**Kick-off: low-profile jacking mobile robot**

Our vehicle and battery plants want to stop moving parts racks by forklift. They need a flat mobile robot that drives under a rack, lifts it, carries it and turns it. The group will take 400 a year for its own halls. Its own maintenance crews will look after them with ordinary hand tools and a 200 kg hoist.

The racks exist and stay as they are:
- 1.0 x 1.0 m in plan, with the underside 280 mm above the floor
- legs that leave 800 mm clear on all four sides
- up to 600 kg, with the centre of mass over the middle and up to 0.9 m above the floor
- a printed code under the middle; more codes are on the floor

What the robot must do:
- Stay within the rack's plan length, and carry the rack with its feet at least 25 mm off the floor.
- Lift in 3 s or less.
- Turn on the spot under a lifted rack while the rack keeps its heading. A quarter turn of the loaded rack takes 3 s at most.
- Drive at 1.5 m/s with the full load, and stop from there within 1.2 m, reaction time included.
- Cross steps of 4 mm and gaps of 15 mm in a smooth coated floor. On level floor, everything but the wheels keeps 20 mm clear of it.
- Work an 8 h shift, then charge itself at the plants' 48 V docks.

People walk in the same aisles, so ISO 3691-4 applies. Where the lifting part passes fixed parts, fingers need the 25 mm of ISO 13854.

Choice of processes and suppliers is open.

The designer's answer:

## What the rack fixes

The robot has to be lower than 280 mm and then rise above 305 mm. I set 253 mm lowered and a 60 mm stroke, so 313 mm raised.

To turn under a lifted rack, it must pass the legs' inner corners, 400 x √2 = 566 mm from the middle. The body is 909 x 650 mm with rounded ends and sweeps 515 mm. The drive axle and the lifting plate share one centre.

For loads I take 750 kg in all (7.36 kN): 600 kg of rack and 150 kg of robot. The robot is planned at 135 kg.

The lowered height adds up as follows:

| Layer | Top above floor, mm |
|---|---|
| Floor plate, 6 mm | 33 |
| Room for drives and linkage | 185 |
| Lift frame, 20 mm | 205 |
| Slewing ring, 24 mm | 229 |
| Adapter ring, 12 mm | 241 |
| Plate and rubber, 12 mm | 253 |

## Three choices that shape it

| Question | Chosen | Rejected, and why |
|---|---|---|
| Lifting 6.2 kN from a low start | Crank and levers: 245 N m / 31 mm = 7.9 kN at the crank pin | Scissor with 300 mm arms folded to 80 mm: 6.2 / tan 15.5° = 22 kN of push |
| Grip on the floor | Rockers that share the load between drive wheels and rear casters: 2.06 kN on the drive wheels | Sprung drive wheels: the springs cannot press harder than the empty robot weighs, 1.3 kN |
| Turning the rack | Slewing ring with the motor beside it | Motor in the middle: it hides the rack's code |

## Six wheels on three pivots

Each rocker joins a drive wheel to a rear caster. The two front casters share a beam. The chassis therefore rests on three points, and all six wheels touch.

The rocker pivots lie 184 mm behind the axle, and the front casters touch 330 mm ahead of it. The rockers carry 330/514 = 64% of the weight, and the drive wheels 43% of that: 28%, or 2.06 kN.

- **Tipping backwards** starts at 2.7 m/s². Accelerating, the tyres slip first, at 2.3 (friction 0.7).
- **Braking forwards** moves weight off the drive wheels. About 1.8 kN stays: 1.8 x 0.7 / 750 kg = 1.7 m/s². The spring brakes could give 2 x 4 N m x 15 / 0.08 m = 1.5 kN, or 2.0 m/s², so the tyres set the limit.
- **Sideways**, the chassis would lean on the free beam from about 2.1 m/s². The beam therefore meets steel stops after 1°, and the front casters then hold the chassis. A 4 mm step under one caster needs atan(4/290) = 0.8°.

Each wheel has a 750 W servo and a 15:1 hub reducer. Rated torque is 33 N m, so the pair pushes 66 / 0.08 = 825 N. Rolling (2%) and 0.5 m/s² need 150 + 375 = 525 N. Speed is 200 rpm x 0.503 m = 1.68 m/s.

## Lift: a crank that ends near dead centre

A third 750 W servo drives a 153:1 cycloidal reducer. The crank swings the front cross tube through 60°, and a tie rod swings the rear one alike. Four 60 mm arms raise four links: 2 x 60 x sin 30° = 60 mm.

Force is least at mid-stroke: 7.9 kN less about 15% for bush friction is 6.7 kN. The rack and the moving parts weigh 6.2 kN. The motor gives 245/153 = 1.6 N m before losses, of its 2.4. At the top the crank is near dead centre, so the brake holds little.

The links cannot hold the frame sideways. Two 25 mm rods do that, each in two bronze bushes.

## Turntable

A 400 W servo, a 30:1 gearbox and a 22-tooth pinion drive the 152-tooth ring at 100 x 22/152 = 14.5 rpm, or 87°/s. A 1 x 1 m rack of 600 kg has 100 kg m². I count on 150 N m, which gives 1.5 rad/s² and a quarter turn in 2 x √(1.57/1.5) = 2.0 s. The peak, 280 N m, puts 41 N m on the gearbox's 44.

Nothing electric turns with the plate, so there is no slip ring. One camera looks up through the plate's 92 mm hole, another down through the floor.

## Pieces at 400 a year

Laser-cut plate needs no tooling, so it makes most of the robot. Tooling is kept for the covers, the corner housings (1,600 a year) and the rubber.

| Pieces | Material | Process | What it asks of the shape |
|---|---|---|---|
| Floor, ribs, seats, rockers, beam | S355, 6 to 20 mm | Laser, weld, then bore | Tenons locate; precise bores come after welding |
| Cross tubes, levers, clevises | S355 | Saw and bore; laser; mill | Lever holes reamed in line after welding |
| Links, rods, crank | C45 | Laser or turn, bore | Flat, with round eyes |
| Pins and shafts | C45; crank pin 42CrMo4 | Turn, harden, grind | Flange, clip or trapped head |
| Pinion | 42CrMo4 | Hob, harden | Open ends |
| Guide rods, columns | Hardened shaft; 6061-T6 | Cut and grind; turn | Both bush seats in one chucking |
| Lift frame, adapter, load plate | 6061-T6 | Laser, mill | Flat plate |
| Skirts, brackets, guards | DC01; lidar cap, skirt rails and cover brackets S355 | Laser, bend | One gauge per piece |
| Covers | ABS, 3 mm | Thermoform, rout | 3° draft, oversize screw holes |
| Corner housings | ABS V0 | Injection moulding | 1.5° draft; slanted holes drilled |
| Pinion guard | PA12 | Powder printing | None |
| Plate pad | NBR, 2 mm | Die cutting | Flat outline |

Bought: motors, reducers, wheels, casters, slewing ring, bushes, battery, drives, safety controller, scanner, cameras and switches.

## Power, stops and cables

A 48 V, 24 Ah battery feeds four servo drives through a fuse and a contactor. The drives' logic and the brakes have their own 24 V fuse and stay alive through a stop. The safety controller reads the stop buttons, safety edges and front scanner. The drives brake first; 1 s later it cuts them off and the spring brakes close.

Slack loops feed the rockers and the lift frame. All other cables are fixed to the chassis.

## Building and servicing

1. Weld, bore and coat the chassis.
2. Fit the lift drive, crank, electric units and guide columns.
3. Lower in the cross tubes. Slide each rocker in from the side; its pin also carries the rear tube. Add the rods and the caster beam.
4. Fit the board and battery, then the lift frame, slewing ring and adapter.
5. Fit skirts, scanner and covers, and the plate last.

For service, six screws free the plate and eight the covers. The plate screws' threads take eyebolts for the hoist.

## Check against the brief

| Target | Verdict |
|---|---|
| 600 kg, centre 0.9 m up | Lift force not shown yet: 6.7 kN against 6.2 is 8% to spare, and the 15% for friction is an estimate. Above about 20% the reducer exceeds its 245 N m, so the crank's torque under 600 kg has to be measured, and a larger reducer fitted if it does. Tipping margins to be tested |
| Fits under and between the legs | Met: 253 under 280; 650 in 800 |
| Within the rack's length | Met in line with the rack: 909 mm. Missed while turning under it: the corners sweep 15 mm past its edge. Question to the buyer: is that allowed, or must the ends give up room for battery and electrics? |
| Feet 25 mm up | Met: 33 mm |
| Turns under a lifted rack | Met: 51 mm to the legs |
| Quarter turn in 3 s | Met by calculation: 2.0 s before losses |
| Lift in 3 s | Met: 150° at 118°/s = 1.3 s, plus ramps |
| 1.5 m/s | Met: 1.68 |
| Stop in 1.2 m | To be tested: 0.7 m of braking, plus 0.3 m for an assumed 0.2 s |
| 4 mm steps | Met only when rolling at 0.2 m/s or more. From rest against the step, missed: 1.4 kN needed, 1.1 available, because pushing takes weight off the drive wheels. There the controller backs the robot off by 0.2 m and takes a run. Reaching 0.2 m/s at 0.5 m/s² takes 0.04 m of it; whether the rest is enough for the casters to swing round has to be tested |
| 15 mm gaps | Met: a 75 mm wheel sinks 0.8 mm |
| 20 mm off the floor | Met on level floor: 22, under the casters' forks and, at full rocker swing, the hub reducers |
| 8 h shift | Missed if it drives loaded throughout: 1,150 Wh allows 144 W on average, and less if the second scanner shrinks the battery, but rolling alone takes 150 N x 1.5 m/s = 225 W. Question to the buyer: how much of the shift is loaded driving? The battery has to be sized for that, then tested |
| 48 V docks | Open: the socket sits in the rear face, 88 mm up, for 58 V and 30 A. The buyer has to say whether the docks' height, contacts and pilot pins match; if not, the socket changes |
| Reads both codes | To be tested: one camera each, but the same type must focus 104 mm down to the floor and 43 mm up to the rack |
| 25 mm finger gap | Missed at the turn gearbox's notch, with 3 and 10 mm at its sides, and at the four clevises under the frame, with 20 mm. Elsewhere the frame's own edge keeps 25 mm from the covers, but the lowered frame comes to 3 mm above the side ribs. A bellows round the opening must shut fingers out of all these places; it has to hang from the lift frame, because the plate turns, and fold into the 34 mm between the covers and the lowered plate |
| ISO 3691-4 | Missed until the robot can see people low in front, behind and beside it, as listed below; then to be tested |
| Hoist and hand tools | Met on weight: 135 kg planned, and under 200 with the 150 allowed. The number and rating of the M6 eyebolts, in 12 mm of aluminium and under slanted slings, must be worked out before release |

Weak spots:
- Each 10 mm that the load stands off centre sideways costs about 0.1 m/s² of tipping margin, which is narrow already. Full braking in a bend moves the weight 1.7 x 184 / 2.7 = 116 mm forward, which leaves 2.1 x (330 - 116) / 330 = 1.36 m/s² sideways. The controller therefore keeps bends to 0.5 m/s²: 1.5 m/s from a radius of 4.5 m, and 0.7 m/s at 1 m. The other 0.86 m/s² is room for a load about 80 mm off centre; a tilt test with such a load has to show it.
- The scanner looks out above 150 mm, so lower objects meet the safety edge first. For a kneeling fitter's foot that is too late, so a safety sensor low in the front skirt must see 1.25 m ahead, plus its own measuring error, across the rack's width: the 1.2 m allowed for stopping, and 0.05 m by which the rack stands out in front.
- It does not see behind, so the robot reverses only to dock or to back off from a step, at 0.1 m/s. A turning rack's corners still sweep there and along the sides at about 1 m/s, so a second scanner must watch the rear and the rear half of both sides, which takes room from the battery. The model that follows lacks the bellows, the low sensor and the second scanner. It must not be released without them, nor before the tilt test has borne out the speed in bends.
- The lift has no hand drive, and the brake release button leaves its brake shut, so a failed lift cannot set its rack down. This stays open: the lift motor needs a brake that opens by hand and a hexagon for a spanner, both within reach under a rack.

design.py (build123d, millimetres) builds the pieces and their assembly, and ends with product, the parts list, where each made piece names the folder of its shop programs. Its other words: bodies: what moves as one, the first standing still; joins: how the copies of a body hold; joints: a tree, each at 0 in the pose drawn; stops: copies that meet at the end of a range; loops: pins that close a linkage; couples: gears, screws, belts and cables; rolls: how it runs on the floor; cables: drawn only; order: each copy with the way it comes from, and how far; show: about six seconds of the product at work; along: threaded on before the wire is fixed; carries: the load of its use; yearly: how many are made in a year; spec: the ratings, loads, sizes and flows of such a product; drives: what moves each axis; tools: tool points with their payload; unit: two parts of one bought reducer or screw. Part 1 of 4:

FILE: design.py
"""Low-profile jacking and turning warehouse robot for 600 kg. Its front is -y and its left +x; the lift stands at the top of its stroke."""

import math
from functools import cache

from build123d import *

# Threads, fits and edges
CLEAR = {3: 3.4, 4: 4.5, 5: 5.5, 6: 6.6, 8: 9}
PITCH = {3: 0.5, 4: 0.7, 5: 0.8, 6: 1, 8: 1.25, 12: 1}
SUNK_HEAD = 2.24  # ISO 10642 head, in screw diameters
CLINCH_HOLE = 4.2  # for M3 clinch nuts and standoffs
RUN, PRESS, BEARING_GRIP, LEAD_IN, WELD_GAP = 0.04, 0.05, 0.02, 0.5, 0.3
END_PLAY, PIN_PLAY = 0.5, 0.6  # at each end of a hub or tube between welded plates, and along a pin in a welded fork
THIN, SHEET, THICK, HEAVY = 1.5, 2, 3, 5  # sheet gauges; the heavy one takes an M5 thread
BEND_R = {THIN: 2, SHEET: 2, THICK: 3, HEAVY: 8}

# White covers
BODY_W, BODY_L, BODY_R = 644, 905, 110
CORNER_X, CORNER_Y = BODY_W / 2 - BODY_R, BODY_L / 2 - BODY_R
RIM_Z, DECK_Z, TOWER_Z = 132, 151, 207
COVER_T, COVER_DRAFT, SEAM = 3, 3, 3
DECK_BAND, DECK_SLOPE, DECK_EDGE_R, DECK_CROWN_R = 28, 12, 7, 40
TOWER_EDGE_R, FACET_R, FACET_FOOT_R, FACET_DRAFT = 25, 6, 8, 12
NOSE_X, NOSE_Y, SHOULDER_X, SHOULDER_Y = 80, -332, 314, -155  # the tower's foot on the deck
TRAY_AT, TRAY_L, TRAY_W, TRAY_R, TRAY_DEEP, TRAY_SLOPE, TRAY_BLEND = (128, -400), 130, 30, 12, 2, 25, 8
CORNER_SCREW, DIMPLE_D, DIMPLE_DRAFT, DIMPLE_R, DIMPLE_Z = (275, 411), 12, 5, 3, 141
SPACER_L, SPACER_R = 60, 66  # under the rear corner screws, from the middle of the corner
REAR_SCREW = (CORNER_X + SPACER_R / math.sqrt(2), CORNER_Y + SPACER_R / math.sqrt(2))
SEAM_SCREW = (242, 30)
CORNER_HOLE, SEAM_HOLE = 7, 8.5  # oversize for M5: the ABS shrinks and warms on its own
OPENING_R, LOBE, LOBE_R, WAIST_R = 217, (213, 118), 46, 5
NOTCH, NOTCH_R = ((-138, -150), (-138, -246), (-104, -273), (-53, -273), (-53, -150)), 10
WELL_D, WHEEL_CUT_R = 96, 96

# Skirts and corners
FLOOR_Z, SKIRT_TOP, SKIRT_R, SKIRT_CUT_R = 25, 138, 105, 102  # the covers lap the skirts with 1.7 all round
SKIRT_X, SKIRT_Y, LINING_R = CORNER_X + SKIRT_R, CORNER_Y + SKIRT_R, SKIRT_R - THIN
TAB_W, TAB_L, TAB_HOLE, TAB_RELIEF, TAB_TOP = 24, 22, 13, 2, 38
END_TAB_X, SIDE_TAB_Y, EDGE_LEAD = 192, 135, (325, 36, 4)
POCKET_W, POCKET_H, POCKET_Z, POCKET_R, POCKET_BACK, POCKET_FAN = 122, 34, 111, 6, 88, 25
LENS_ARC, LENS_H, LENS_Z, LENS_T, WINDOW_R = 56, 15, 63.5, 2, 2
LENS_GAP = (0.4, 0.6)  # in its window: degrees and height
HOUSING_T, HOUSING_W, HOUSING_Z, MOULD_DRAFT = 2.5, 138, (38, 132), 1.5
STUD_Z, STUD_L, STUD_PAD, STUD_WASHER = (46, 83), 12, LINING_R - 4, 12
LAMP_X, LAMP_SCREW_Y, LAMP_BOARD = 74, 54, (120, 20)
STOP_HOLE, BUTTON_HOLE, PANEL_PLAY = 22, 19, 0.3
RAIL_W, RAIL_END, RAIL_EYE, GUSSET_BACK, GUSSET_TIP = 15, 112, (11, 26), (76, 55), (54, 12)
BUMPER_H, BUMPER_T = 14, 7
ARCH_X, ARCH_IN, ARCH_OUT, ARCH_FOOT, ARCH_SCREW = 323.5, 92, 108, 25, (306, 100)
BLANK, BLANK_Z, BLANK_R, BLANK_SCREW = (78, 68), 79, 4, (34, 29)  # over the place of an optional obstacle sensor
BLANK_WINDOW = ((0, BLANK_Z), (56, 46))
CHARGE_AT, CHARGE_FACE, CHARGE_SCREWS = (0, 88), (92, 40), (104, 24)  # rear face
SCREEN_AT, SCREEN_FACE, SCREEN_SCREWS = (122, 88), (96, 56), (108, 68)  # rear face

# Load plate
LOW_TOP, STROKE, PLATE_TURN = 253, 60, -2
PLATE_W, PLATE_L, PLATE_R, PLATE_T, PAD_T, PLATE_HOLE = 600, 705, 200, 10, 2, 92
BOLT_CIRCLE, PLATE_BORE, DOWEL_D, DOWEL_HOLE, DOWEL_EYE = 345, (12, 4), 8, 8.1, 20
LABEL, LABEL_Y, LABEL_T, LABEL_DEEP = (95, 60), -276, 0.5, 3
LABEL_R = 2  # the cutter's radius in the pocket's corners
PLATE_Z = LOW_TOP + STROKE - PAD_T - PLATE_T

# Lidar
LIDAR_Y, LIDAR_W, LIDAR_SHOULDER = -396, 64, 152
CAP_D, CAP_Z, CAP_TAB_W, CAP_BACK, CAP_FOOT_Z, CAP_SCREWS = 90, 205, 47, 47, 120, (14, 130)

# Chassis weldment
BED, FLOOR_T, FLOOR_GAP, FLOOR_EYE, CASTER_HOLE = 33, 6, 1, 90, 134
MOTOR_WINDOW = (70, 84, 7)  # the turn motor dips into it: its size, and how far behind the motor's axis its middle lies
WHEEL_NOTCH = ((84, 48), (222, 62), (270, 78))  # from x outward, and half its width
RIB_X, RIB_T, RIB_FRONT, RIB_REAR, RIB_LOW = 210, 10, -282, 222, 58
RIB_CREST, RIB_TAIL_Z, RIB_ARCH, RIB_EYE = (-156, 160), 140, (96, 140), (95, 138, 44)
CABLE_WINDOW, CABLE_Z, SIDE_WINDOW_Y, MIDDLE_WINDOW_X = (52, 26, 10), 54, -90, 72
GROMMET_WALL, GROMMET_LIP = 1.5, 2
CROSS_RIB_H, CROSS_CREST_X, TENON_L, TENON_H, RIB_TENONS, CROSS_TENON_X = 50, 110, 40, 5, (-220, 110), 50
KNEE_LOW, KNEE_SLOPE, OUTRIGGER_H = 20, 22, 35
KNEE_LAND = KNEE_LOW + 2  # the milled stop under each heel of the caster beam
BUFFER_D, BUFFER_H, BUFFER_Y = 10, 3, 125
SEAT_X, SEAT_T, SEAT_W, KEEL_H = -8, 12, 140, 36

# Wheels
WHEEL_D, WHEEL_W, WHEEL_X, RIM_D, RIM_BORE, WEB_T = 160, 45, 275, 136, 104, 8
AXLE_Z = WHEEL_D / 2
WHEEL_BOLTS, WHEEL_PILOT, CAP_BOLTS = 46, 30, 120
EYE_W, EYE_R, HUB_PILOT, HUB_BOLTS, HUB_BOLT_SPREAD = 112, 26, 90, 116, 12
FRONT_CASTER_X, REAR_CASTER = 145, (240, 305)
CASTER_H, CASTER_WHEEL, CASTER_TRAIL, CASTER_PLATE, CASTER_BOLTS, CASTER_PAD_T = 105, 75, 20, (92, 72), (72, 52), 10

# Plain bearings of the suspension, lift and guides
SHAFT_D, SHAFT_FLANGE, SHAFT_FLANGE_T, SHAFT_BOLTS = 25, 56, 5, 42
BUSH_OD, BUSH_L, BUSH_LIP_D, BUSH_LIP = 32, 25, 38, 4  # ISO 4379 flanged bush 25 x 32 x 25

# Servo motors: square, pilot, bolt circle, screw, shaft, its length, key, and the lengths of stator, brake and encoder
BIG_MOTOR = dict(w=80, pilot=70, bolts=90, screw=6, shaft=19, out=35, key=6, stator=85, brake=35, encoder=25)  # 750 W
SMALL_MOTOR = dict(w=60, pilot=50, bolts=70, screw=5, shaft=14, out=30, key=5, stator=62, brake=30, encoder=22)  # 400 W
MOTOR_FLANGE, MOTOR_RPM = 10, 3000
HUB_FLANGE_T, HUB_REDUCER_L, WHEEL_RATIO = 13, 69, 15
LIFT_FLANGE, LIFT_PILOT, LIFT_BOLTS, LIFT_BODY_L, LIFT_REDUCER_L, LIFT_RATIO = 135, 100, 117, 50, 66, 153
GEARBOX_W, GEARBOX_L, GEARBOX_RATIO = 62, 56, 30

# Lift
LEVER, LEVER_T, LEVER_HUB_R, LEVER_TIP_R, LEVER_SWING = 60, 10, 30, 17, 30
TUBE_D, TUBE_BORE, TUBE_Z, PIN_Y = 42, 30, 105, 132
TUBE_L = 2 * (RIB_X - BUSH_LIP - END_PLAY)
TUBE_Y = tuple(y + LEVER * math.cos(math.radians(LEVER_SWING)) for y in (-PIN_Y, PIN_Y))
LINK_X, TIE_X, ROD_X, FORK = 186, -140, -38, 16
LINK_L, ROD_L, LINK_T, LINK_W, LINK_EYE_R, ROD_EYE_R = 80, 110.5, 15, 22, 16, 23
PIN_D, PIN_HEAD, EYE_BORE = 16, (22, 3), 20  # ISO 4379 bush 16 x 20 x 15
CLIP_GROOVE, CLIP_T, CLIP_END = 12, 1.3, 2.5  # DIN 6799 12
CRANK_Y, CRANK_R, CRANK_D, CRANK_T, CRANK_BOLTS, CRANK_PILOT = -202, 31, 100, 16, 56, 24
CRANK_BORE = (15, 9)
CRANK_SEAT, CRANK_HEAD, CRANK_RECESS = 25, (28, 1.2), (29, 1.5)  # the crank pin's seat, H7/s6, and its head in the crank's back
HOOD_X, HOOD_Y, HOOD_LOW, HOOD_SCREWS = -53, (-265, -150), (42, 86), (-50, 10)  # crank guard: side wall, front and rear, lower edges, screws from the crank
CRANK_PIN_D, CRANK_COLLAR, BALL_OD, BALL_W = 17, (22, 3), 30, 14  # spherical plain bearing GE17
ARM_ANGLE, TIE_ANGLE, DRIVE_ANGLE = (mid - LEVER_SWING for mid in (180, 90, 115))  # from +y toward +z, raised
CLEVIS_R, CLEVIS_BASE, CLEVIS_DROP, FORK_LEAD = 15, 12, 30, 1.5
CLEVIS_ENDS, CLEVIS_SCREWS = (-35, 10), (-24, 0)  # outward from the pin
GUIDE_AT, GUIDE_L, GUIDE_PLAY, GUIDE_SEAT, GUIDE_THREAD = (85, -132), 160, 0.06, 12, 20
COLUMN_H, COLUMN_D, COLUMN_BORE, COLUMN_SEAT = 134, 50, 40, 76  # a bush sits at each end of the seat
COLUMN_FOOT, COLUMN_SPIGOT, COLUMN_BOLTS, COLUMN_PAD_T = (86, 12), (46, 5), 72, 14
COLUMN_Z = BED - FLOOR_T + COLUMN_PAD_T
FRAME_T, FRAME_WINDOW, FRAME_SPOKE = 20, (50, 104), 24
FRAME_GAP = 25  # to the covers' edge, which the frame passes: the finger gap of ISO 13854
FRAME_Z = TUBE_Z + STROKE / 2 + LINK_L + CLEVIS_DROP
FRAME_EAR, EAR_STEP = (72, 48), 12  # the ear's width, and its reach past the pinion's axis

# Suspension. The rockers turn on the rear cross tube's axis: so far back, 600 kg at a height of 0.9 m tips the chassis
# at 2.7 m/s2, where the brakes give 2.0 and the tyres slip at 2.3
PIVOT_Y, PIVOT_Z, ROCKER_SWING = TUBE_Y[1], TUBE_Z, 3.2  # 10 mm each way at the wheel
BEAM_Y, BEAM_Z, BEAM_BOSS_R, BEAM_TIP = -350, 75, 32, 12
BEAM_SWING = 1  # a floor step under one caster; at its stops the front casters hold the chassis against rolling
ROCKER_X, ROCKER_T, ARM_Z, ARM_H = 248, 20, CASTER_H + CASTER_PAD_T, 25
PIVOT_GAP, PIVOT_SEAT_R, CHEEK_LEAN, HUB_D, HUB_COLLAR = 60, 30, 25, 42, 46
HUB_L = PIVOT_GAP - 2 * (BUSH_LIP + END_PLAY)
ROCKER_HEEL, BEAM_HEEL = RIB_REAR + RIB_T - PIVOT_Y, PIVOT_SEAT_R + RIB_T  # from the pivots to their stops

# Turntable
MODULE, RING_TEETH, PINION_TEETH, BACKLASH, PINION_BEARING = 2.5, 152, 22, 0.2, 245
RING_BORE, RACE_D, RING_T, RING_STEP, INNER_BOLTS = 262, 320, 20, 4, 290
RING_Z = FRAME_Z + FRAME_T
ADAPTER_D, ADAPTER_BORE, ADAPTER_T, ZERO_R = 370, 296, 12, 118
PINION_W, PINION_BORE, PINION_KEY, PINION_WASHER = 22, 16, 5, 26  # DIN 6885 key 5 x 5
GUARD_R, GUARD_H, GUARD_GAP, GUARD_SCREW = (32, 36), 25, 3.5, (40, 18)  # the screws: their radius about the pinion, and degrees to each side of the front
PINION_KEYWAY = PINION_BORE / 2 + 2.3
PINION_Z = RING_Z + RING_STEP - 1

# Electrics
BRIDGE_Z, BRIDGE_W, BRIDGE_SCREW, SENSOR_BOLTS, SENSOR_EYE = 112, 110, (67, 20), 44, 40
HAT_FOOT = 20
BATTERY, BATTERY_Y, STRAP_W, STRAP_SCREW = (300, 165, 142), 316, 60, (163, 18)
STRAP_SPAN = BATTERY[0] + 2 * SHEET + 1
FOAM, FOAM_GAP, FOAM_X = (30, 56, 6), 4, 128  # the pads under the strap are squeezed by a third
DRIVE_X, DRIVE_Y, DRIVE, DRIVE_SCREW = (239, 283), -235, (34, 118, 66), 65
SAFETY_AT, SAFETY, SAFETY_SCREW = (-148, 68), (90, 35, 70), 51
CONTROLLER_AT, CONTROLLER, CONTROLLER_SCREW = (62, 108), (130, 76, 40), (56, 43)
TRAY_Z, TRAY_SPAN, TRAY_DEPTH, TRAY_SCREW = 82, 150, 90, (87, 30)
IO_BOARD, IO_SCREW, BOARD_T, STANDOFF_L = (126, 86), (58, 38), 1.6, 10
IO_PLUGS = {"corner 1": (-37, -35), "drives": (-6, -35), "speaker": (13, -35), "corner 2": (37, -35), "supply": (55, 0), "precharge": (55, 20), "corner 3": (37, 35),
            "controller": (13, 35), "battery": (-1, 35), "contactor": (-14.5, 35), "corner 4": (-37, 35), "low": (-55, -17), "high": (-55, 0), "zero": (-55, 17),
            "safety in": (-30, -22), "safety out": (-30, 22)}
LAMP_PLUGS = {"trunk": 0, "stop": -22, "start": 22, "extra": -37}
CONVERTER_AT, CONTACTOR_AT, FUSE_AT, BLOCK_AT, SPEAKER_AT = (0, 196), (-76, 421), (-146, 431), (256, -122), (130, -222)
PRECHARGE_AT, CHARGE_CONTACTOR_AT = (-5, 411), (186, 400)
CONVERTER_SCREW, CONTACTOR_SCREW, FUSE_SCREW, BLOCK_SCREW, SPEAKER_SCREW, PRECHARGE_SCREW = 56, 26, 26, 33, 28, 26
BRACKET_L, BRACKET_REACH, BRACKET_FOOT, BRACKET_SCREW = 84, 36, 156, (20, 168)

UP, DOWN = (Align.CENTER, Align.CENTER, Align.MIN), (Align.CENTER, Align.CENTER, Align.MAX)
SIDES = (1, -1)
X, Y, Z = Vector(1, 0, 0), Vector(0, 1, 0), Vector(0, 0, 1)


def polar(r, angle):
    return r * math.cos(math.radians(angle)), r * math.sin(math.radians(angle))


def circle(d, count, start=0):
    return [polar(d / 2, start + 360 * k / count) for k in range(count)]


def four(x, y):
    return [(x, y), (-x, y), (-x, -y), (x, -y)]


def two(x, y=0):
    return [(x, y), (-x, -y)]


def shifted(at, points):
    return [(at[0] + x, at[1] + y) for x, y in points]


def at_z(points, z):
    return [(x, y, z) for x, y in points]


HUB_HOLES = [polar(HUB_BOLTS / 2, 45 + 90 * k + s * HUB_BOLT_SPREAD) for k in range(4) for s in SIDES]
SHAFT_HOLES = circle(SHAFT_BOLTS, 4, 45)
CASTER_HOLES = four(CASTER_BOLTS[0] / 2, CASTER_BOLTS[1] / 2)
SENSOR_HOLES = four(SENSOR_BOLTS / 2, SENSOR_BOLTS / 2)
CRANK_HOLES = [polar(CRANK_BOLTS / 2, a) for a in (60, 120, 240, 300)]
CRANK_DOWEL = (-CRANK_BOLTS / 2, 0)
DOWEL_SEAT, KNOCK_OUT = 12, 5
DIAMOND_D, DIAMOND_LAND, DIAMOND_FLANK = 7.9, 1.2, 30  # the head of the slewing ring's second pin
INNER_HOLES, INNER_DOWELS = circle(INNER_BOLTS, 8, 22.5), circle(INNER_BOLTS, 2, 90)
OUTER_HOLES = circle(BOLT_CIRCLE, 8, 22.5)
PLATE_HOLES, PLATE_DOWELS = circle(BOLT_CIRCLE, 6), circle(BOLT_CIRCLE, 2, 90)
PINION_AT = polar(MODULE * (RING_TEETH + PINION_TEETH) / 2, PINION_BEARING)
GUARD_HOLES = shifted(PINION_AT, [polar(GUARD_SCREW[0], 270 + s * GUARD_SCREW[1]) for s in SIDES])
GEARBOX_HOLES = circle(SMALL_MOTOR["bolts"], 4, 45)
CLEVIS_HOLES = [p for out in CLEVIS_SCREWS for p in four(LINK_X, PIN_Y + out)]
GUIDES, COLUMN_HOLES = two(*GUIDE_AT), four(*polar(COLUMN_BOLTS / 2, 15))
CASTERS = [*((s * FRONT_CASTER_X, BEAM_Y) for s in SIDES), *((s * REAR_CASTER[0], REAR_CASTER[1]) for s in SIDES)]
RIB_OUT = RIB_X + RIB_T
CHEEK_X = RIB_OUT + PIVOT_GAP
BEAM_GAP_Y = BEAM_Y + ROCKER_T / 2 + ROCKER_X - RIB_OUT - PIVOT_GAP / 2  # the middle between the beam's two seats
TAB_HOLES = [*((s * END_TAB_X, TAB_HOLE - SKIRT_Y) for s in SIDES), *((s * (SKIRT_X - TAB_HOLE), -SIDE_TAB_Y) for s in SIDES)]
DRIVES = [(s * x, DRIVE_Y) for s in SIDES for x in DRIVE_X]
FLOOR_SCREWS = {  # what is screwed to the floor plate: thread and places
    "Skirt": (5, [(s * x, s * y) for s in SIDES for x, y in TAB_HOLES]),
    "Arch": (5, four(*ARCH_SCREW)),
    "Bridge": (5, [p for y in (0, LIDAR_Y) for p in shifted((0, y), four(*BRIDGE_SCREW))]),
    "Strap": (5, shifted((0, BATTERY_Y), four(*STRAP_SCREW))),
    "Tray": (5, shifted(CONTROLLER_AT, four(*TRAY_SCREW))),
    "Unit": (4, [*(p for at in DRIVES for p in shifted(at, two(0, DRIVE_SCREW))), *shifted(CONTROLLER_AT, four(*CONTROLLER_SCREW)),
                 *shifted(CONVERTER_AT, two(CONVERTER_SCREW)), *shifted(CONTACTOR_AT, two(CONTACTOR_SCREW)), *shifted(FUSE_AT, two(FUSE_SCREW)),
                 *shifted(BLOCK_AT, two(0, BLOCK_SCREW)), *shifted(SAFETY_AT, two(SAFETY_SCREW)), *shifted(PRECHARGE_AT, two(PRECHARGE_SCREW)),
                 *shifted(CHARGE_CONTACTOR_AT, two(CONTACTOR_SCREW)), *shifted(SPEAKER_AT, four(SPEAKER_SCREW, SPEAKER_SCREW))]),
}


# ---- Features that several pieces share

def turned(profile):
    """A solid of revolution about z through the points (radius, z)."""
    with BuildPart() as part:
        with BuildSketch(Plane.XZ):
            Polygon(*profile, align=None)
        revolve(axis=Axis.Z)
    return part.part


def blind_thread(d, depth):
    """What a tap and its drill take away below z = 0."""
    core, drilled = (d - PITCH[d]) / 2, depth + 3 * PITCH[d]
    return turned([(0, 0), (0, -drilled - core * math.tan(math.radians(20))), (core, -drilled), (core, -depth), (d / 2, -depth), (d / 2, 0)])


def fitted_bore(d, depth):
    """A reamed or bored hole from z = 0 up to depth, with a lead-in at its top."""
    return turned([(0, 0), (d / 2, 0), (d / 2, depth - LEAD_IN), (d / 2 + LEAD_IN, depth), (0, depth)])


def eye_bar(length, r0, r1):
    """The outline round two eyes, one at the origin and one on +x."""
    lean = math.degrees(math.acos((r0 - r1) / length))
    (x0, y0), (x1, y1) = polar(r0, lean), polar(r1, lean)
    with BuildSketch() as bar:
        Circle(r0)
        with Locations((length, 0)):
            Circle(r1)
        Polygon((x0, -y0), (length + x1, -y1), (length + x1, y1), (x0, y0), align=None)
    return bar.sketch


def bent_strip(points, t):
    """The section of sheet bent through square corners; the points run along its middle."""
    with BuildSketch() as strip:
        with BuildLine():
            FilletPolyline(*points, radius=BEND_R[t] + t / 2)
        trace(line_width=t)
    return strip.sketch


def hat(width, top, depth, screws):
    """A sheet bridge on two feet; width and top are outside sizes."""
    x, z, t = width / 2 - SHEET / 2, top - SHEET / 2, SHEET
    foot = width / 2 + HAT_FOOT
    with BuildPart() as part:
        extrude(Plane.XZ * bent_strip([(-foot, t / 2), (-x, t / 2), (-x, z), (x, z), (x, t / 2), (foot, t / 2)], t), depth / 2, both=True)
        with Locations(*four(*screws)):
            Hole(CLEAR[5] / 2)
    return part.part


def gear_outline(teeth, thinning):
    """Involute teeth of 20 degrees with root fillets; one tooth stands on +x."""
    pitch, pressure = MODULE * teeth / 2, math.radians(20)
    base, tip, root = pitch * math.cos(pressure), pitch + MODULE, pitch - 1.25 * MODULE
    involute = lambda a: math.tan(a) - a
    half = lambda r: math.degrees((math.pi * MODULE / 2 - thinning) / (2 * pitch) + involute(pressure) - involute(math.acos(min(base / r, 1))))
    start = max(base, root + 0.3 * MODULE)
    foot = half(start) + math.degrees(0.22 * MODULE / root)
    knee = (root + 0.3 * (start - root), half(start) + 0.3 * (foot - half(start)))
    flank = [(root, foot), knee, (start, half(start)), (pitch, half(pitch)), (tip, half(tip))]
    rise = [(r, -a) for r, a in flank] + [(tip, 0)] + flank[::-1] + [(root, 180 / teeth), (root, 360 / teeth - foot)]
    with BuildSketch() as gear:
        with BuildLine():
            add([Edge.make_three_point_arc(*(polar(r, a + 360 * k / teeth) for r, a in rise[i:i + 3])) for k in range(teeth) for i in range(0, 12, 2)])
        make_face()
    return gear.sketch


# ---- White covers: thermoformed ABS

def cover_section(inset, low, tower):
    """The covers' edge from the middle of a corner outward, for the tall tower or the low deck."""
    lean, slope = math.tan(math.radians(COVER_DRAFT)), math.tan(math.radians(DECK_SLOPE))
    wall = lambda z: BODY_R - inset - (z - RIM_Z) * lean
    top = (TOWER_Z if tower else DECK_Z) - inset
    with BuildSketch() as section:
        if tower:
            Polygon((0, low), (wall(low), low), (wall(top), top), (0, top), align=None)
            fillet(section.vertices().group_by(Axis.Y)[-1].sort_by(Axis.X)[-1], TOWER_EDGE_R - inset)
        else:
            crown = BODY_R - DECK_BAND - inset * slope / 2
            edge = top - (wall(top) - crown) * slope
            Polygon((0, low), (wall(low), low), (wall(edge), edge), (crown, top), (0, top), align=None)
            fillet(section.vertices().sort_by(Axis.X)[-2], DECK_EDGE_R - inset)
            fillet(section.vertices().group_by(Axis.Y)[-1].sort_by(Axis.X)[-1], DECK_CROWN_R - inset)
    return section.sketch.face()


def half_body(inset, low, past, tower):
    """The front half of the rounded body, from its end to y = past."""
    section = cover_section(inset, low, tower)
    high, corner = section.bounding_box().max.Y - low, Pos(CORNER_X, -CORNER_Y)
    with BuildPart() as half:
        extrude(corner * Plane.XZ.location * section, CORNER_Y + past, dir=Y)
        revolve(corner * Plane.XZ.location * section, Axis(corner.position, -Z), 90)
        extrude(corner * Rot(0, 0, -90) * Plane.XZ.location * section, CORNER_X, dir=-X)
        with Locations((0, -CORNER_Y, low)):
            Box(CORNER_X, CORNER_Y + past, high, align=Align.MIN)
        mirror(about=Plane.YZ)
    return half.part


def dimpled(skin, inset, at, floor):
    """The skin with two sunk screw seats."""
    r, deep = DIMPLE_D / 2 + inset, 20
    with BuildPart() as part:
        add(skin)
        with Locations(*[(s * at[0], -at[1], floor - inset) for s in SIDES]):
            Cone(r, r + deep * math.tan(math.radians(DIMPLE_DRAFT)), deep, align=UP, mode=Mode.SUBTRACT)
        if not inset:
            fillet(part.edges(Select.NEW), DIMPLE_R)
    return part.part


@cache
def front_skin(inset=0, low=RIM_Z, past=-SEAM / 2):
    """The solid under the front cover's outer face or, inset by the wall, under its inner face."""
    heading = math.degrees(math.atan2(SHOULDER_Y - NOSE_Y, SHOULDER_X - NOSE_X))
    facets = [Plane(Pos(x, NOSE_Y, DECK_Z) * Rot(0, 0, turn) * Rot(90 - FACET_DRAFT, 0, 0)).offset(-inset)
              for x, turn in ((0, 0), (NOSE_X, heading), (-NOSE_X, -heading))]
    grow = inset * math.tan(math.radians(TRAY_SLOPE / 2))
    with BuildPart() as tower:
        add(half_body(inset, low, past, True))
        for facet in facets:
            split(bisect_by=facet, keep=Keep.BOTTOM)
        fillet([e for e in tower.edges() if e.center().Z > low + 1 and any(abs(f.to_local_coords(e.center()).Z) < 0.01 for f in facets)], FACET_R - inset)
    with BuildPart() as trays:
        with BuildSketch(Plane.XY.offset(DECK_Z - inset - TRAY_DEEP)):
            with Locations(*[(s * TRAY_AT[0], TRAY_AT[1]) for s in SIDES]):
                RectangleRounded(TRAY_L + 2 * grow, TRAY_W + 2 * grow, TRAY_R + grow)
        extrude(amount=2 * TRAY_DEEP, taper=TRAY_SLOPE - 90)
        fillet(trays.edges().group_by(Axis.Z)[0], TRAY_BLEND + inset)
    with BuildPart() as skin:
        add(half_body(inset, low, past, False))
        add(tower.part)
        fillet(skin.edges(Select.NEW), FACET_FOOT_R + inset)
        add(trays.part, mode=Mode.SUBTRACT)
        fillet(skin.edges(Select.NEW), TRAY_BLEND - inset)
    return dimpled(skin.part, inset, CORNER_SCREW, DIMPLE_Z)


@cache
def rear_skin(inset=0, low=RIM_Z, past=-SEAM / 2):
    """The same for the rear cover, which is drawn facing forward and turned round on the robot."""
    return dimpled(half_body(inset, low, past, True), inset, REAR_SCREW, DIMPLE_Z + SPACER_L)


@cache
def opening(gap=0, notch=None):
    """The covers' opening round the lift frame, less a gap: a circle, a lobe for each link and a notch for the turn drive."""
    r, lobe = OPENING_R - gap, LOBE_R - gap
    tangent = math.degrees(math.atan2(LOBE[1], LOBE[0]) + math.acos((r - lobe) / math.hypot(*LOBE)))
    waist = LOBE[1] - lobe
    with BuildSketch() as shape:
        with Locations(LOBE):
            Circle(lobe)
        Polygon((0, waist), (LOBE[0], waist), LOBE, *shifted(LOBE, [polar(lobe, tangent)]), polar(r, tangent), align=None)
        mirror(about=Plane.YZ)
        mirror(about=Plane.XZ)
        Circle(r)
        fillet(shape.vertices().filter_by(lambda v: abs(abs(v.Y) - waist) < 0.01 and abs(v.X) < LOBE[0] - 1), WAIST_R)
        if notch:
            Polygon(*notch, align=None)
            fillet(shape.vertices().filter_by(lambda v: v.Y < 0 and min(abs(v.X - x) for x, _ in notch) < 0.01), NOTCH_R)
    return shape.sketch


def lidar_well():
    with BuildSketch() as well:
        with Locations((0, LIDAR_Y)):
            Circle(WELL_D / 2)
            RectangleRounded(CAP_TAB_W + 6, CAP_BACK + 2, 4, align=(Align.CENTER, Align.MIN))  # room for the cap's leg
    return well.sketch


def trimmed_cover(skin, notch, screw):
    with BuildPart() as cover:
        add(skin())
        add(skin(COVER_T, RIM_Z - 10, 10), mode=Mode.SUBTRACT)
        with BuildSketch(Plane.XY.offset(TOWER_Z)):
            add(opening(0, notch))
        extrude(amount=-2 * COVER_T, mode=Mode.SUBTRACT)
        for (x, y), d in ((screw, CORNER_HOLE), (SEAM_SCREW, SEAM_HOLE)):
            with Locations(*[(s * x, -y, TOWER_Z) for s in SIDES]):
                Hole(d / 2)
        with Locations((0, 0, AXLE_Z)):
            Cylinder(WHEEL_CUT_R, BODY_W + 20, rotation=(0, 90, 0), mode=Mode.SUBTRACT)
    return cover.part


def make_front_cover():
    with BuildPart() as cover:
        add(trimmed_cover(front_skin, NOTCH, CORNER_SCREW))
        with BuildSketch(Plane.XY.offset(DECK_Z)):
            add(lidar_well())
        extrude(amount=-10, mode=Mode.SUBTRACT)
    return cover.part


def make_rear_cover():
    return trimmed_cover(rear_skin, None, REAR_SCREW)


# ---- Skirts and corners

CORNERS = [Pos(x, y) * Rot(0, 0, math.degrees(math.atan2(y / CORNER_Y, x / CORNER_X))) for x, y in four(-CORNER_X, -CORNER_Y)]  # +x outward
POCKET_ARC = 2 * math.degrees(math.asin(POCKET_W / 2 / LINING_R))
CORNER_WINDOWS = [(POCKET_ARC, POCKET_Z, POCKET_H, POCKET_R), (LENS_ARC, LENS_Z, LENS_H, WINDOW_R)]
TABS = [*(Pos(s * END_TAB_X, -SKIRT_Y) * Rot(0, 0, 90) for s in SIDES),
        *(Pos(s * SKIRT_X, -SIDE_TAB_Y) * Rot(0, 0, 90 + 90 * s) for s in SIDES)]  # +x inward


def curved_pane(arc, z, high, r0, r1, corner):
    """A pane round a corner of the body, centred on +x."""
    with BuildPart() as pane:
        with BuildSketch(Plane.XZ.rotated((0, 0, -arc / 2))):
            with Locations(((r0 + r1) / 2, z)):
                Rectangle(r1 - r0, high)
        revolve(axis=Axis.Z, revolution_arc=arc)
        fillet(pane.edges().filter_by(lambda e: abs(e.length - (r1 - r0)) < 0.01), corner)
    return pane.part


@cache
def skirt():
    """One strip, rolled round both corners, with four tabs that stand on the floor plate."""
    tab = bent_strip([(THIN / 2, TAB_TOP), (THIN / 2, BED + THIN / 2), (TAB_L, BED + THIN / 2)], THIN)
    windows = [curved_pane(arc, z, high, LINING_R - 1, SKIRT_R + 1, corner) for arc, z, high, corner in CORNER_WINDOWS]
    with BuildPart() as part:
        with BuildSketch(Plane.XY.offset(FLOOR_Z)):
            RectangleRounded(2 * SKIRT_X, 2 * SKIRT_Y, SKIRT_R)
            RectangleRounded(2 * (SKIRT_X - THIN), 2 * (SKIRT_Y - THIN), LINING_R, mode=Mode.SUBTRACT)
            split(bisect_by=Plane.XZ)
        extrude(amount=SKIRT_TOP - FLOOR_Z)
        with BuildSketch(Plane.YZ):
            with Locations((0, AXLE_Z)):
                Circle(SKIRT_CUT_R)
            Rectangle(2 * SKIRT_CUT_R, 2 * AXLE_Z)
            Rectangle(2 * (ARCH_OUT + TAB_RELIEF), 2 * TAB_TOP)
        extrude(amount=BODY_W, both=True, mode=Mode.SUBTRACT)
        with Locations(*TABS):
            Box(4 * THIN, TAB_W + 2 * TAB_RELIEF, TAB_TOP, align=UP, mode=Mode.SUBTRACT)
        for place in TABS:
            extrude(place * Plane.XZ.location * tab, TAB_W / 2, both=True)
        with Locations(*at_z(TAB_HOLES, TAB_TOP)):
            Hole(CLEAR[5] / 2)
        with Locations(*CORNERS[:2]):
            add(windows, mode=Mode.SUBTRACT)
        with Locations(Pos(SKIRT_X, -EDGE_LEAD[0], EDGE_LEAD[1]) * Rot(0, 90, 0)):
            Hole(EDGE_LEAD[2] / 2, 2 * THIN)
    return part.part


def skirt_with(windows, screws, d):
    """A skirt with windows (middle, size) and screw holes in its end face."""
    with BuildPart() as part:
        add(skirt())
        with BuildSketch(Plane.XZ.offset(SKIRT_Y)):
            for at, size in windows:
                with Locations(at):
                    RectangleRounded(*size, WINDOW_R)
            with Locations(*screws):
                Circle(d / 2)
        extrude(amount=-THIN, mode=Mode.SUBTRACT)
    return part.part


BLANK_HOLES = shifted((0, BLANK_Z), four(*BLANK_SCREW))


def make_front_skirt():
    return skirt_with([BLANK_WINDOW], BLANK_HOLES, CLINCH_HOLE)


def make_sensor_blank():
    with BuildPart() as part:
        with BuildSketch():
            RectangleRounded(*BLANK, BLANK_R)
        extrude(amount=THIN)
        with Locations(*four(*BLANK_SCREW)):
            Hole(CLEAR[3] / 2)
    return part.part


def panel_openings():
    """The rear skirt's openings, seen from behind: (middle, size) of the windows, and the screw holes."""
    units = ((CHARGE_AT, CHARGE_FACE, CHARGE_SCREWS), (SCREEN_AT, SCREEN_FACE, SCREEN_SCREWS))
    return [((-at[0], at[1]), (w + 1, h + 1)) for at, (w, h), _ in units], [p for at, _, (w, h) in units for p in shifted((-at[0], at[1]), four(w / 2, h / 2))]


def make_rear_skirt():
    return skirt_with(*panel_openings(), CLEAR[4])


RAIL_HOLES = [(s * x, -y) for s in SIDES for x, y in (CORNER_SCREW, REAR_SCREW)]


def make_skirt_rail():
    """Stiffens a skirt's top edge; a gusset in each corner takes the cover's screw, and an eye over each tab lets its screw and key through."""
    w, h, (back, wide), (tip, narrow) = 2 * (SKIRT_X - THIN), 2 * (SKIRT_Y - THIN), GUSSET_BACK, GUSSET_TIP
    with BuildPart() as part:
        with BuildSketch() as plan:
            RectangleRounded(w, h, LINING_R)
            with BuildSketch(mode=Mode.SUBTRACT):
                RectangleRounded(w - 2 * RAIL_W, h - 2 * RAIL_W, LINING_R - RAIL_W)
                with Locations(*CORNERS[:2]):
                    Polygon((LINING_R, wide), (back, wide), (tip, narrow), (tip, -narrow), (back, -wide), (LINING_R, -wide), align=None, mode=Mode.SUBTRACT)
                with Locations(*TAB_HOLES):
                    Circle(RAIL_EYE[1] / 2, mode=Mode.SUBTRACT)
            split(bisect_by=Plane.XZ.offset(RAIL_END))
            fillet([v for corner in CORNERS[:2] for s in SIDES for v in plan.vertices().sort_by_distance((corner * Pos(tip, s * narrow)).position)[:1]], 10)
        extrude(amount=HEAVY)
        for d, points in ((5, RAIL_HOLES), (RAIL_EYE[0], TAB_HOLES)):
            with Locations(*points):
                Hole(d / 2)
    return part.part


FACETS = [Rot(0, 0, k * POCKET_FAN) * Pos(POCKET_BACK, 0, POCKET_Z) * Rot(0, 90, 0) for k in (-1, 0, 1)]  # +z outward


def pocket(wall):
    """The button pocket, grown by a wall: a drafted box that ends on three facets."""
    with BuildPart() as part:
        with BuildSketch(Plane.YZ.offset(SKIRT_R + 4)):
            with Locations((0, POCKET_Z)):
                RectangleRounded(POCKET_W + 2 * wall, POCKET_H + 2 * wall, POCKET_R + wall)
        extrude(amount=-60, taper=MOULD_DRAFT)
        with BuildSketch():
            back, fan = POCKET_BACK - wall, math.radians(POCKET_FAN)
            y = back * math.tan(fan / 2)
            x = back - (POCKET_W - y) * math.tan(fan)
            Polygon((0, -POCKET_W), (x, -POCKET_W), (back, -y), (back, y), (x, POCKET_W), (0, POCKET_W), align=None)
        extrude(amount=TOWER_Z, mode=Mode.SUBTRACT)
    return part.part


def housing_backs():
    """What stands behind the corner housing's flange: pocket, stud pads, and the light board's bosses and ribs."""
    with BuildPart() as part:
        add(pocket(HOUSING_T))
        with Locations(*[Pos(STUD_PAD, 0, z) * Rot(0, 90, 0) for z in STUD_Z]):
            Cone(STUD_WASHER / 2 + 0.5, STUD_WASHER / 2 + 1, 6, align=UP)
        with Locations(*[Pos(LAMP_X, s * LAMP_SCREW_Y, LENS_Z) * Rot(0, 90, 0) for s in SIDES]):
            Cone(3, 3.5, 22, align=UP)
        with BuildSketch(Plane.YZ.offset(LAMP_X)):
            with Locations(*[(0, LENS_Z + s * (LAMP_BOARD[1] / 2 - 2)) for s in SIDES]):
                Rectangle(12, 1.2)
        extrude(amount=SKIRT_R - LAMP_X, taper=-0.6)
        Cylinder(LINING_R - HOUSING_T / 2, TOWER_Z, align=UP, mode=Mode.INTERSECT)
    return part.part


def housing_openings():
    """The corner housing's pocket, light window and holes along its pull."""
    with BuildPart() as part:
        add(pocket(0))
        with BuildSketch(Plane.YZ.offset(SKIRT_R)):
            with Locations((0, LENS_Z)):
                RectangleRounded(92, LENS_H - 3, 2)
        extrude(amount=-20, taper=MOULD_DRAFT)
        with Locations(*[Pos(SKIRT_R, 0, z) * Rot(0, -90, 0) for z in STUD_Z]):
            Cone(3.1, 3, THIN + 1.2, align=UP)  # room for the stud's flange
            Cylinder(CLEAR[4] / 2, 8, align=UP)
        with Locations(FACETS[1]):
            Cylinder((STOP_HOLE + PANEL_PLAY) / 2, 4 * HOUSING_T)
    return part.part


def housing_moulding():
    with BuildPart() as part:
        with BuildSketch(Plane.XY.offset(HOUSING_Z[0])):
            Circle(LINING_R)
            Circle(LINING_R - HOUSING_T, mode=Mode.SUBTRACT)
            Rectangle(SKIRT_R, HOUSING_W, align=(Align.MIN, Align.CENTER), mode=Mode.INTERSECT)
        extrude(amount=HOUSING_Z[1] - HOUSING_Z[0])
        add(housing_backs())
        add(housing_openings(), mode=Mode.SUBTRACT)
        with Locations(*[Pos(LAMP_X, s * LAMP_SCREW_Y, LENS_Z) * Rot(0, -90, 0) for s in SIDES]):
            Cone(1, 1.2, 19, align=DOWN, mode=Mode.SUBTRACT)
    return part.part


def make_corner_housing():
    with BuildPart() as part:
        add(housing_moulding())
        with Locations(FACETS[0], FACETS[2]):
            Hole((BUTTON_HOLE + PANEL_PLAY) / 2, 2 * HOUSING_T)
    return part.part


def make_lens():
    return curved_pane(LENS_ARC - LENS_GAP[0], LENS_Z, LENS_H - LENS_GAP[1], LINING_R, LINING_R + LENS_T, WINDOW_R)


def make_wheel_arch():
    """A horseshoe on x = 0 round the axle, on two feet that turn inward."""
    knee = BED + BEND_R[THIN] + THIN + 1
    foot = bent_strip([(THIN / 2, knee), (THIN / 2, BED + THIN / 2), (-ARCH_FOOT, BED + THIN / 2)], THIN)
    with BuildPart() as part:
        with BuildSketch(Plane.YZ):
            for r, mode in ((ARCH_OUT, Mode.ADD), (ARCH_IN, Mode.SUBTRACT)):
                with Locations((0, AXLE_Z)):
                    Circle(r, mode=mode)
                Rectangle(2 * r, 2 * AXLE_Z, mode=mode)
            Rectangle(3 * ARCH_OUT, 2 * knee, mode=Mode.SUBTRACT)
            Rectangle(3 * ARCH_OUT, 2 * ARCH_OUT, align=(Align.CENTER, Align.MAX), mode=Mode.SUBTRACT)
        extrude(amount=THIN)
        for s in SIDES:
            extrude(Plane.XZ.offset(s * (ARCH_IN + ARCH_OUT) / 2) * foot, (ARCH_OUT - ARCH_IN) / 2, both=True)
        with Locations(*[(ARCH_SCREW[0] - ARCH_X, s * ARCH_SCREW[1], knee) for s in SIDES]):
            Hole(CLEAR[5] / 2)
    return part.part


def make_wheel_cap():
    with BuildPart() as part:
        Cylinder(RIM_D / 2 - 1, THIN, align=UP)
        with Locations(*circle(CAP_BOLTS, 3, 90)):
            Hole(CLEAR[4] / 2)
    return part.part


def make_lidar_cap():
    y, z = CAP_BACK - THICK / 2, CAP_Z - THICK / 2
    with BuildPart() as part:
        extrude(Plane.YZ * bent_strip([(0, z), (y, z), (y, CAP_FOOT_Z)], THICK), CAP_TAB_W / 2, both=True)
        with BuildSketch(Plane.XY.offset(CAP_Z)):
            Circle(CAP_D / 2)
            with Locations((0, CAP_BACK - BEND_R[THICK] - THICK)):
                Rectangle(CAP_D, CAP_D, align=(Align.CENTER, Align.MIN), mode=Mode.SUBTRACT)
        extrude(amount=-THICK)
        with Locations(*[Pos(s * CAP_SCREWS[0], CAP_BACK, CAP_SCREWS[1]) * Rot(-90, 0, 0) for s in SIDES]):
            Hole(CLEAR[4] / 2, THICK)
    return part.part

# ---- Load plate and turntable

def plate_outline():
    with BuildSketch() as plan:
        RectangleRounded(PLATE_W, PLATE_L, PLATE_R)
        Circle(PLATE_HOLE / 2, mode=Mode.SUBTRACT)
    return plan.sketch


def label_pocket():
    with BuildSketch() as pocket:
        with Locations((0, LABEL_Y)):
            RectangleRounded(*LABEL, LABEL_R)
    return pocket.sketch


def make_load_plate():
    with BuildPart() as part:
        extrude(plate_outline(), PLATE_T)
        extrude(Plane.XY.offset(PLATE_T) * label_pocket(), -LABEL_DEEP, mode=Mode.SUBTRACT)
        with Locations(*at_z(PLATE_HOLES, PLATE_T)):
            CounterBoreHole(CLEAR[6] / 2, PLATE_BORE[0] / 2, PLATE_BORE[1])
        with Locations(*PLATE_DOWELS):
            add(fitted_bore(DOWEL_HOLE, PLATE_T), mode=Mode.SUBTRACT)
    return part.part


def make_plate_pad():
    with BuildPart() as part:
        with BuildSketch():
            add(plate_outline())
            with Locations(*PLATE_HOLES):
                Circle(PLATE_BORE[0] / 2, mode=Mode.SUBTRACT)
            with Locations(*PLATE_DOWELS):
                Circle(DOWEL_EYE / 2, mode=Mode.SUBTRACT)
            add(label_pocket(), mode=Mode.SUBTRACT)
        extrude(amount=PAD_T)
    return part.part


def make_name_plate():
    with BuildPart() as part:
        with BuildSketch():
            RectangleRounded(LABEL[0] - 1, LABEL[1] - 1, LABEL_R)
        extrude(amount=LABEL_T)
    return part.part


def make_adapter_ring():
    with BuildPart() as part:
        with BuildSketch() as plan:
            Circle(ADAPTER_D / 2)
            Circle(ADAPTER_BORE / 2, mode=Mode.SUBTRACT)
            with Locations((0, (ZERO_R + ADAPTER_BORE / 2) / 2 + 4)):
                SlotCenterToCenter(ADAPTER_BORE / 2 - ZERO_R + 8, 26, rotation=90)
            fillet(plan.vertices().filter_by(lambda v: abs(v.X) < 14 and v.Y > ZERO_R + 10), 8)
        extrude(amount=ADAPTER_T)
        with Locations(*at_z(OUTER_HOLES, ADAPTER_T)):
            CounterSinkHole(CLEAR[8] / 2, SUNK_HEAD * 4, counter_sink_angle=90)
        with Locations(*PLATE_HOLES, (0, ZERO_R)):
            Hole(6 / 2)
        with Locations(*PLATE_DOWELS):
            add(fitted_bore(DOWEL_D, ADAPTER_T), mode=Mode.SUBTRACT)
    return part.part


def make_pinion():
    with BuildPart() as part:
        extrude(gear_outline(PINION_TEETH, BACKLASH), PINION_W)
        Hole(PINION_BORE / 2)
        Box(PINION_KEYWAY, PINION_KEY, PINION_W, align=(Align.MIN, Align.CENTER, Align.MIN), mode=Mode.SUBTRACT)
    return part.part


def make_pinion_washer():
    with BuildPart() as part:
        Cylinder(PINION_WASHER / 2, THICK, align=UP)
        Hole(CLEAR[5] / 2)
    return part.part


def make_pinion_guard():
    """Keeps fingers out of the mesh, and the grease in it."""
    with BuildPart() as part:
        with BuildSketch():
            with Locations(PINION_AT):
                Circle(GUARD_R[1])
            SlotArc(CenterArc(PINION_AT, GUARD_SCREW[0], 270 - GUARD_SCREW[1], 2 * GUARD_SCREW[1]), 12)
            with Locations(PINION_AT):
                Circle(GUARD_R[0], mode=Mode.SUBTRACT)
            Circle(MODULE * (RING_TEETH / 2 + 1) + GUARD_GAP, mode=Mode.SUBTRACT)
        extrude(amount=GUARD_H)
        with Locations(*GUARD_HOLES):
            Hole(CLEAR[4] / 2)
    return part.part


def gearbox_step():
    with BuildSketch() as step:
        with Locations((PINION_AT[0], PINION_AT[1] - 9)):
            RectangleRounded(GEARBOX_W + 26, GEARBOX_W + 26, 10)
    return step.sketch


def make_lift_frame():
    with BuildSketch() as windows:
        Circle(FRAME_WINDOW[1])
        Circle(FRAME_WINDOW[0], mode=Mode.SUBTRACT)
        for turn in (45, -45):
            Rectangle(3 * FRAME_WINDOW[1], FRAME_SPOKE, rotation=turn, mode=Mode.SUBTRACT)
        fillet(windows.vertices(), 10)
    with BuildPart() as part:
        with BuildSketch() as plan:
            add(opening(FRAME_GAP))
            with Locations((PINION_AT[0], PINION_AT[1] - FRAME_EAR[1])):
                RectangleRounded(FRAME_EAR[0], 3 * FRAME_EAR[1], NOTCH_R, align=(Align.CENTER, Align.MIN))
            fillet([plan.vertices().filter_by(lambda v: abs(v.X - PINION_AT[0] - s * FRAME_EAR[0] / 2) < 0.01).sort_by(Axis.Y)[-1] for s in SIDES], 3)
            add(windows.sketch, mode=Mode.SUBTRACT)
        extrude(amount=FRAME_T)
        extrude(gearbox_step(), EAR_STEP, mode=Mode.SUBTRACT)
        with Locations(PINION_AT):
            Hole(SMALL_MOTOR["pilot"] / 2)
        with Locations(*at_z(shifted(PINION_AT, GEARBOX_HOLES), FRAME_T)):
            CounterSinkHole(CLEAR[6] / 2, SUNK_HEAD * 3, counter_sink_angle=90)
        with Locations(*[Pos(x, y, GUIDE_SEAT) * Rot(180, 0, 0) for x, y in GUIDES]):
            add(fitted_bore(SHAFT_D, GUIDE_SEAT), mode=Mode.SUBTRACT)
        with Locations(*at_z(GUIDES, FRAME_T)):
            CounterSinkHole(CLEAR[8] / 2, SUNK_HEAD * 4, counter_sink_angle=90)
        with Locations(*at_z(INNER_DOWELS, FRAME_T - DOWEL_SEAT)):
            add(fitted_bore(DOWEL_D, DOWEL_SEAT), mode=Mode.SUBTRACT)
        for d, points in ((8, INNER_HOLES), (KNOCK_OUT, INNER_DOWELS), (CLEAR[8], CLEVIS_HOLES), (CLEAR[4], SENSOR_HOLES), (4, GUARD_HOLES), (12, [(0, ZERO_R)])):
            with Locations(*points):
                Hole(d / 2)
    return part.part


# ---- Lift linkage and guides

FORK_W = FORK + 2 * LEVER_T


def make_clevis():
    """Its pin is the z axis, its base faces +y, and +x is outward: the base keeps within the frame's edge."""
    (inner, outer), neck = CLEVIS_ENDS, CLEVIS_DROP - CLEVIS_BASE
    mouth = FORK / 2 + FORK_LEAD
    with BuildPart() as part:
        with BuildSketch():
            Circle(CLEVIS_R)
            Polygon(polar(CLEVIS_R, 10), (outer, CLEVIS_DROP), (inner, CLEVIS_DROP), (inner, neck), polar(CLEVIS_R, 220), align=None)
        extrude(amount=FORK_W)
        with BuildSketch(Plane.YZ.shift_origin((0, 0, FORK_W / 2))):
            half = [(-CLEVIS_R, -mouth), (FORK_LEAD - CLEVIS_R, -FORK / 2), (neck, -FORK / 2)]
            Polygon(*half, *[(y, -z) for y, z in half[::-1]], align=None)
        extrude(amount=outer - inner, both=True, mode=Mode.SUBTRACT)
        add(fitted_bore(PIN_D, FORK_W), mode=Mode.SUBTRACT)
        with Locations(*[Pos(x, CLEVIS_DROP, FORK_W / 2) * Rot(-90, 0, 0) for x in CLEVIS_SCREWS]):
            Hole(8 / 2, CLEVIS_BASE)
    return part.part


def make_lever():
    with BuildPart() as part:
        extrude(eye_bar(LEVER, LEVER_HUB_R, LEVER_TIP_R), LEVER_T)
        Hole((TUBE_D + WELD_GAP) / 2)
        with Locations((LEVER, 0)):
            Hole(PIN_D / 2)
    return part.part


def two_eyed_bar(length, r, bore):
    """A link with a bush seat at the origin and an eye of radius r at its far end."""
    with BuildPart() as part:
        with BuildSketch() as side:
            Circle(LINK_EYE_R)
            with Locations((length, 0)):
                Circle(r)
            Rectangle(length, LINK_W, align=(Align.MIN, Align.CENTER))
            fillet(side.vertices().filter_by(lambda v: abs(abs(v.Y) - LINK_W / 2) < 0.01), 15)
        extrude(amount=LINK_T)
        for x, d in ((0, EYE_BORE), (length, bore)):
            with Locations((x, 0)):
                add(fitted_bore(d, LINK_T), mode=Mode.SUBTRACT)
    return part.part


def make_link():
    return two_eyed_bar(LINK_L, LINK_EYE_R, EYE_BORE)


def make_tie_rod():
    return two_eyed_bar(2 * PIN_Y, LINK_EYE_R, EYE_BORE)


def make_connecting_rod():
    return two_eyed_bar(ROD_L, ROD_EYE_R, BALL_OD - BEARING_GRIP)


def clip_end(r, z):
    """The end of a pin of radius r, from the groove for its E-clip at z."""
    end = z + CLIP_T + 0.05 + CLIP_END
    return [(r, z), (CLIP_GROOVE / 2, z), (CLIP_GROOVE / 2, end - CLIP_END), (r, end - CLIP_END), (r, end - 1), (r - 1, end), (0, end)]


def link_pin_profile():
    head, high, r = PIN_HEAD[0] / 2, PIN_HEAD[1], (PIN_D - RUN) / 2
    return [(0, -high), (head, -high), (head, 0), (r, 0), *clip_end(r, FORK_W + PIN_PLAY)]


def make_link_pin():
    return turned(link_pin_profile())


def crank_pin_profile():
    """The pin is pressed in from behind; its head is shut in between the crank and the reducer's flange."""
    shank, collar, high, r = (CRANK_SEAT + PRESS) / 2, CRANK_COLLAR[0] / 2, CRANK_COLLAR[1], (CRANK_PIN_D - RUN / 2) / 2
    head, under = CRANK_HEAD[0] / 2, CRANK_RECESS[1] - CRANK_T
    back = under - CRANK_HEAD[1]
    return [(0, back), (head, back), (head, under), (shank, under), (shank, 0), (collar, high), (r, high), *clip_end(r, high + BALL_W + 0.1)]


def make_crank_pin():
    return turned(crank_pin_profile())


def make_crank():
    """Its dowel is pressed in from behind, H7/m6, down to a shoulder that keeps it out of the rod's way."""
    with BuildPart() as part:
        Cylinder(CRANK_D / 2, CRANK_T, align=UP)
        chamfer(part.edges().filter_by(GeomType.CIRCLE), LEAD_IN)
        for at, d, depth in (((0, 0), CRANK_PILOT, CRANK_T), (CRANK_DOWEL, DOWEL_D, DOWEL_SEAT)):
            with Locations(Pos(*at, depth) * Rot(180, 0, 0)):
                add(fitted_bore(d, depth), mode=Mode.SUBTRACT)
        with Locations(CRANK_DOWEL):
            Hole(KNOCK_OUT / 2)
        with Locations((CRANK_R, 0)):
            Cylinder(CRANK_RECESS[0] / 2, CRANK_RECESS[1], align=UP, mode=Mode.SUBTRACT)
        with Locations(Pos(CRANK_R, 0, CRANK_T) * Rot(180, 0, 0)):
            add(fitted_bore(CRANK_SEAT, CRANK_T - CRANK_RECESS[1]), mode=Mode.SUBTRACT)
        with Locations(*at_z(CRANK_HOLES, CRANK_T)):
            CounterBoreHole(CLEAR[8] / 2, CRANK_BORE[0] / 2, CRANK_BORE[1])
    return part.part


HOOD_Z, HOOD_THREAD = TUBE_Z + SEAT_W / 2, 10
HOOD_HOLES = [(SEAT_X + SEAT_T / 2, CRANK_Y + y) for y in HOOD_SCREWS]
HOOD_EDGE, HOOD_FLAP = HOOD_Y[0] + 2 * SHEET, (HOOD_X + 2 * SHEET, SEAT_X - 9)


def make_crank_guard():
    """A hood on the lift seat that keeps fingers from the crank and the rod's big end."""
    z = HOOD_Z + SHEET / 2
    side = bent_strip([(SEAT_X + SEAT_T, z), (HOOD_X, z), (HOOD_X, HOOD_LOW[0])], SHEET)
    front = bent_strip([(HOOD_EDGE, z), (HOOD_Y[0], z), (HOOD_Y[0], HOOD_LOW[1])], SHEET)
    with BuildPart() as part:
        extrude(Plane.XZ.offset(-HOOD_EDGE) * side, HOOD_Y[1] - HOOD_EDGE, dir=Y)
        extrude(Plane.YZ.offset(HOOD_FLAP[0]) * front, HOOD_FLAP[1] - HOOD_FLAP[0], dir=X)
        with Locations(*at_z(HOOD_HOLES, z)):
            Hole(CLEAR[5] / 2)
    return part.part


def make_cross_tube():
    with BuildPart() as part:
        Cylinder(TUBE_D / 2, TUBE_L)
        Hole(TUBE_BORE / 2)
        with Locations(*[Rot(turn, 0, 0) * Pos(0, 0, TUBE_L / 2 - BUSH_L) for turn in (0, 180)]):
            add(fitted_bore(BUSH_OD, BUSH_L), mode=Mode.SUBTRACT)
        chamfer(part.edges().filter_by(GeomType.CIRCLE).filter_by(lambda e: e.radius > TUBE_D / 2 - 0.1), LEAD_IN)
    return part.part


def shaft_profile(length):
    flange, r = SHAFT_FLANGE / 2, (SHAFT_D - RUN) / 2
    return [(0, SHAFT_FLANGE_T), (flange, SHAFT_FLANGE_T), (flange, 0), (r, 0), (r, 1 - length), (r - 1, -length), (0, -length)]


def flanged_shaft(length):
    """A hardened pin that its own flange keeps in; the shank points to -z."""
    with BuildPart() as part:
        add(turned(shaft_profile(length)))
        with Locations(*at_z(SHAFT_HOLES, SHAFT_FLANGE_T)):
            CounterSinkHole(CLEAR[5] / 2, SUNK_HEAD * 2.5, counter_sink_angle=90)
    return part.part


STUB_L, PIVOT_PIN_L = RIB_T + BUSH_L, 2 * RIB_T + PIVOT_GAP
ROCKER_PIN_L = PIVOT_PIN_L + BUSH_L


def make_stub_shaft():
    return flanged_shaft(STUB_L)


def make_pivot_pin():
    return flanged_shaft(PIVOT_PIN_L)


def make_rocker_pin():
    """Runs through cheek, rocker and side rib into the rear cross tube."""
    return flanged_shaft(ROCKER_PIN_L)


def column_outside():
    (foot, high), (spigot, long), r = COLUMN_FOOT, COLUMN_SPIGOT, COLUMN_D / 2
    pilot = (spigot - RUN) / 2
    return [(pilot - LEAD_IN, -long), (pilot, LEAD_IN - long), (pilot, 0), (foot / 2, 0), (foot / 2, high), (r + 3, high), (r, high + 3), (r, COLUMN_H)]


def column_inside():
    seat, shoulder = BUSH_OD / 2, COLUMN_H - COLUMN_SEAT
    return [(COLUMN_BORE / 2, -COLUMN_SPIGOT[1]), (COLUMN_BORE / 2, shoulder), (seat + LEAD_IN, shoulder), (seat, shoulder + LEAD_IN),
            (seat, COLUMN_H - LEAD_IN), (seat + LEAD_IN, COLUMN_H)]


def make_guide_column():
    """Its spigot stands in the column pad, and its two bushes take the rod's side load as a couple."""
    with BuildPart() as part:
        add(turned([*column_outside(), *column_inside()[::-1]]))
        with Locations(*at_z(COLUMN_HOLES, COLUMN_FOOT[1])):
            Hole(CLEAR[6] / 2, COLUMN_FOOT[1])
    return part.part


def make_guide_rod():
    with BuildPart() as part:
        Cylinder((SHAFT_D - GUIDE_PLAY) / 2, GUIDE_L, align=DOWN)
        chamfer(part.edges().filter_by(GeomType.CIRCLE), 1)
        add(blind_thread(8, GUIDE_THREAD), mode=Mode.SUBTRACT)
    return part.part


# ---- Suspension

def heel_height(pivot_z, stop_z, reach, swing):
    """The flat underside of an arm that meets the edge of its stop, so far from the pivot, at the end of its swing."""
    down, out = polar(1, swing)
    return pivot_z - (pivot_z - stop_z) * down + reach * out
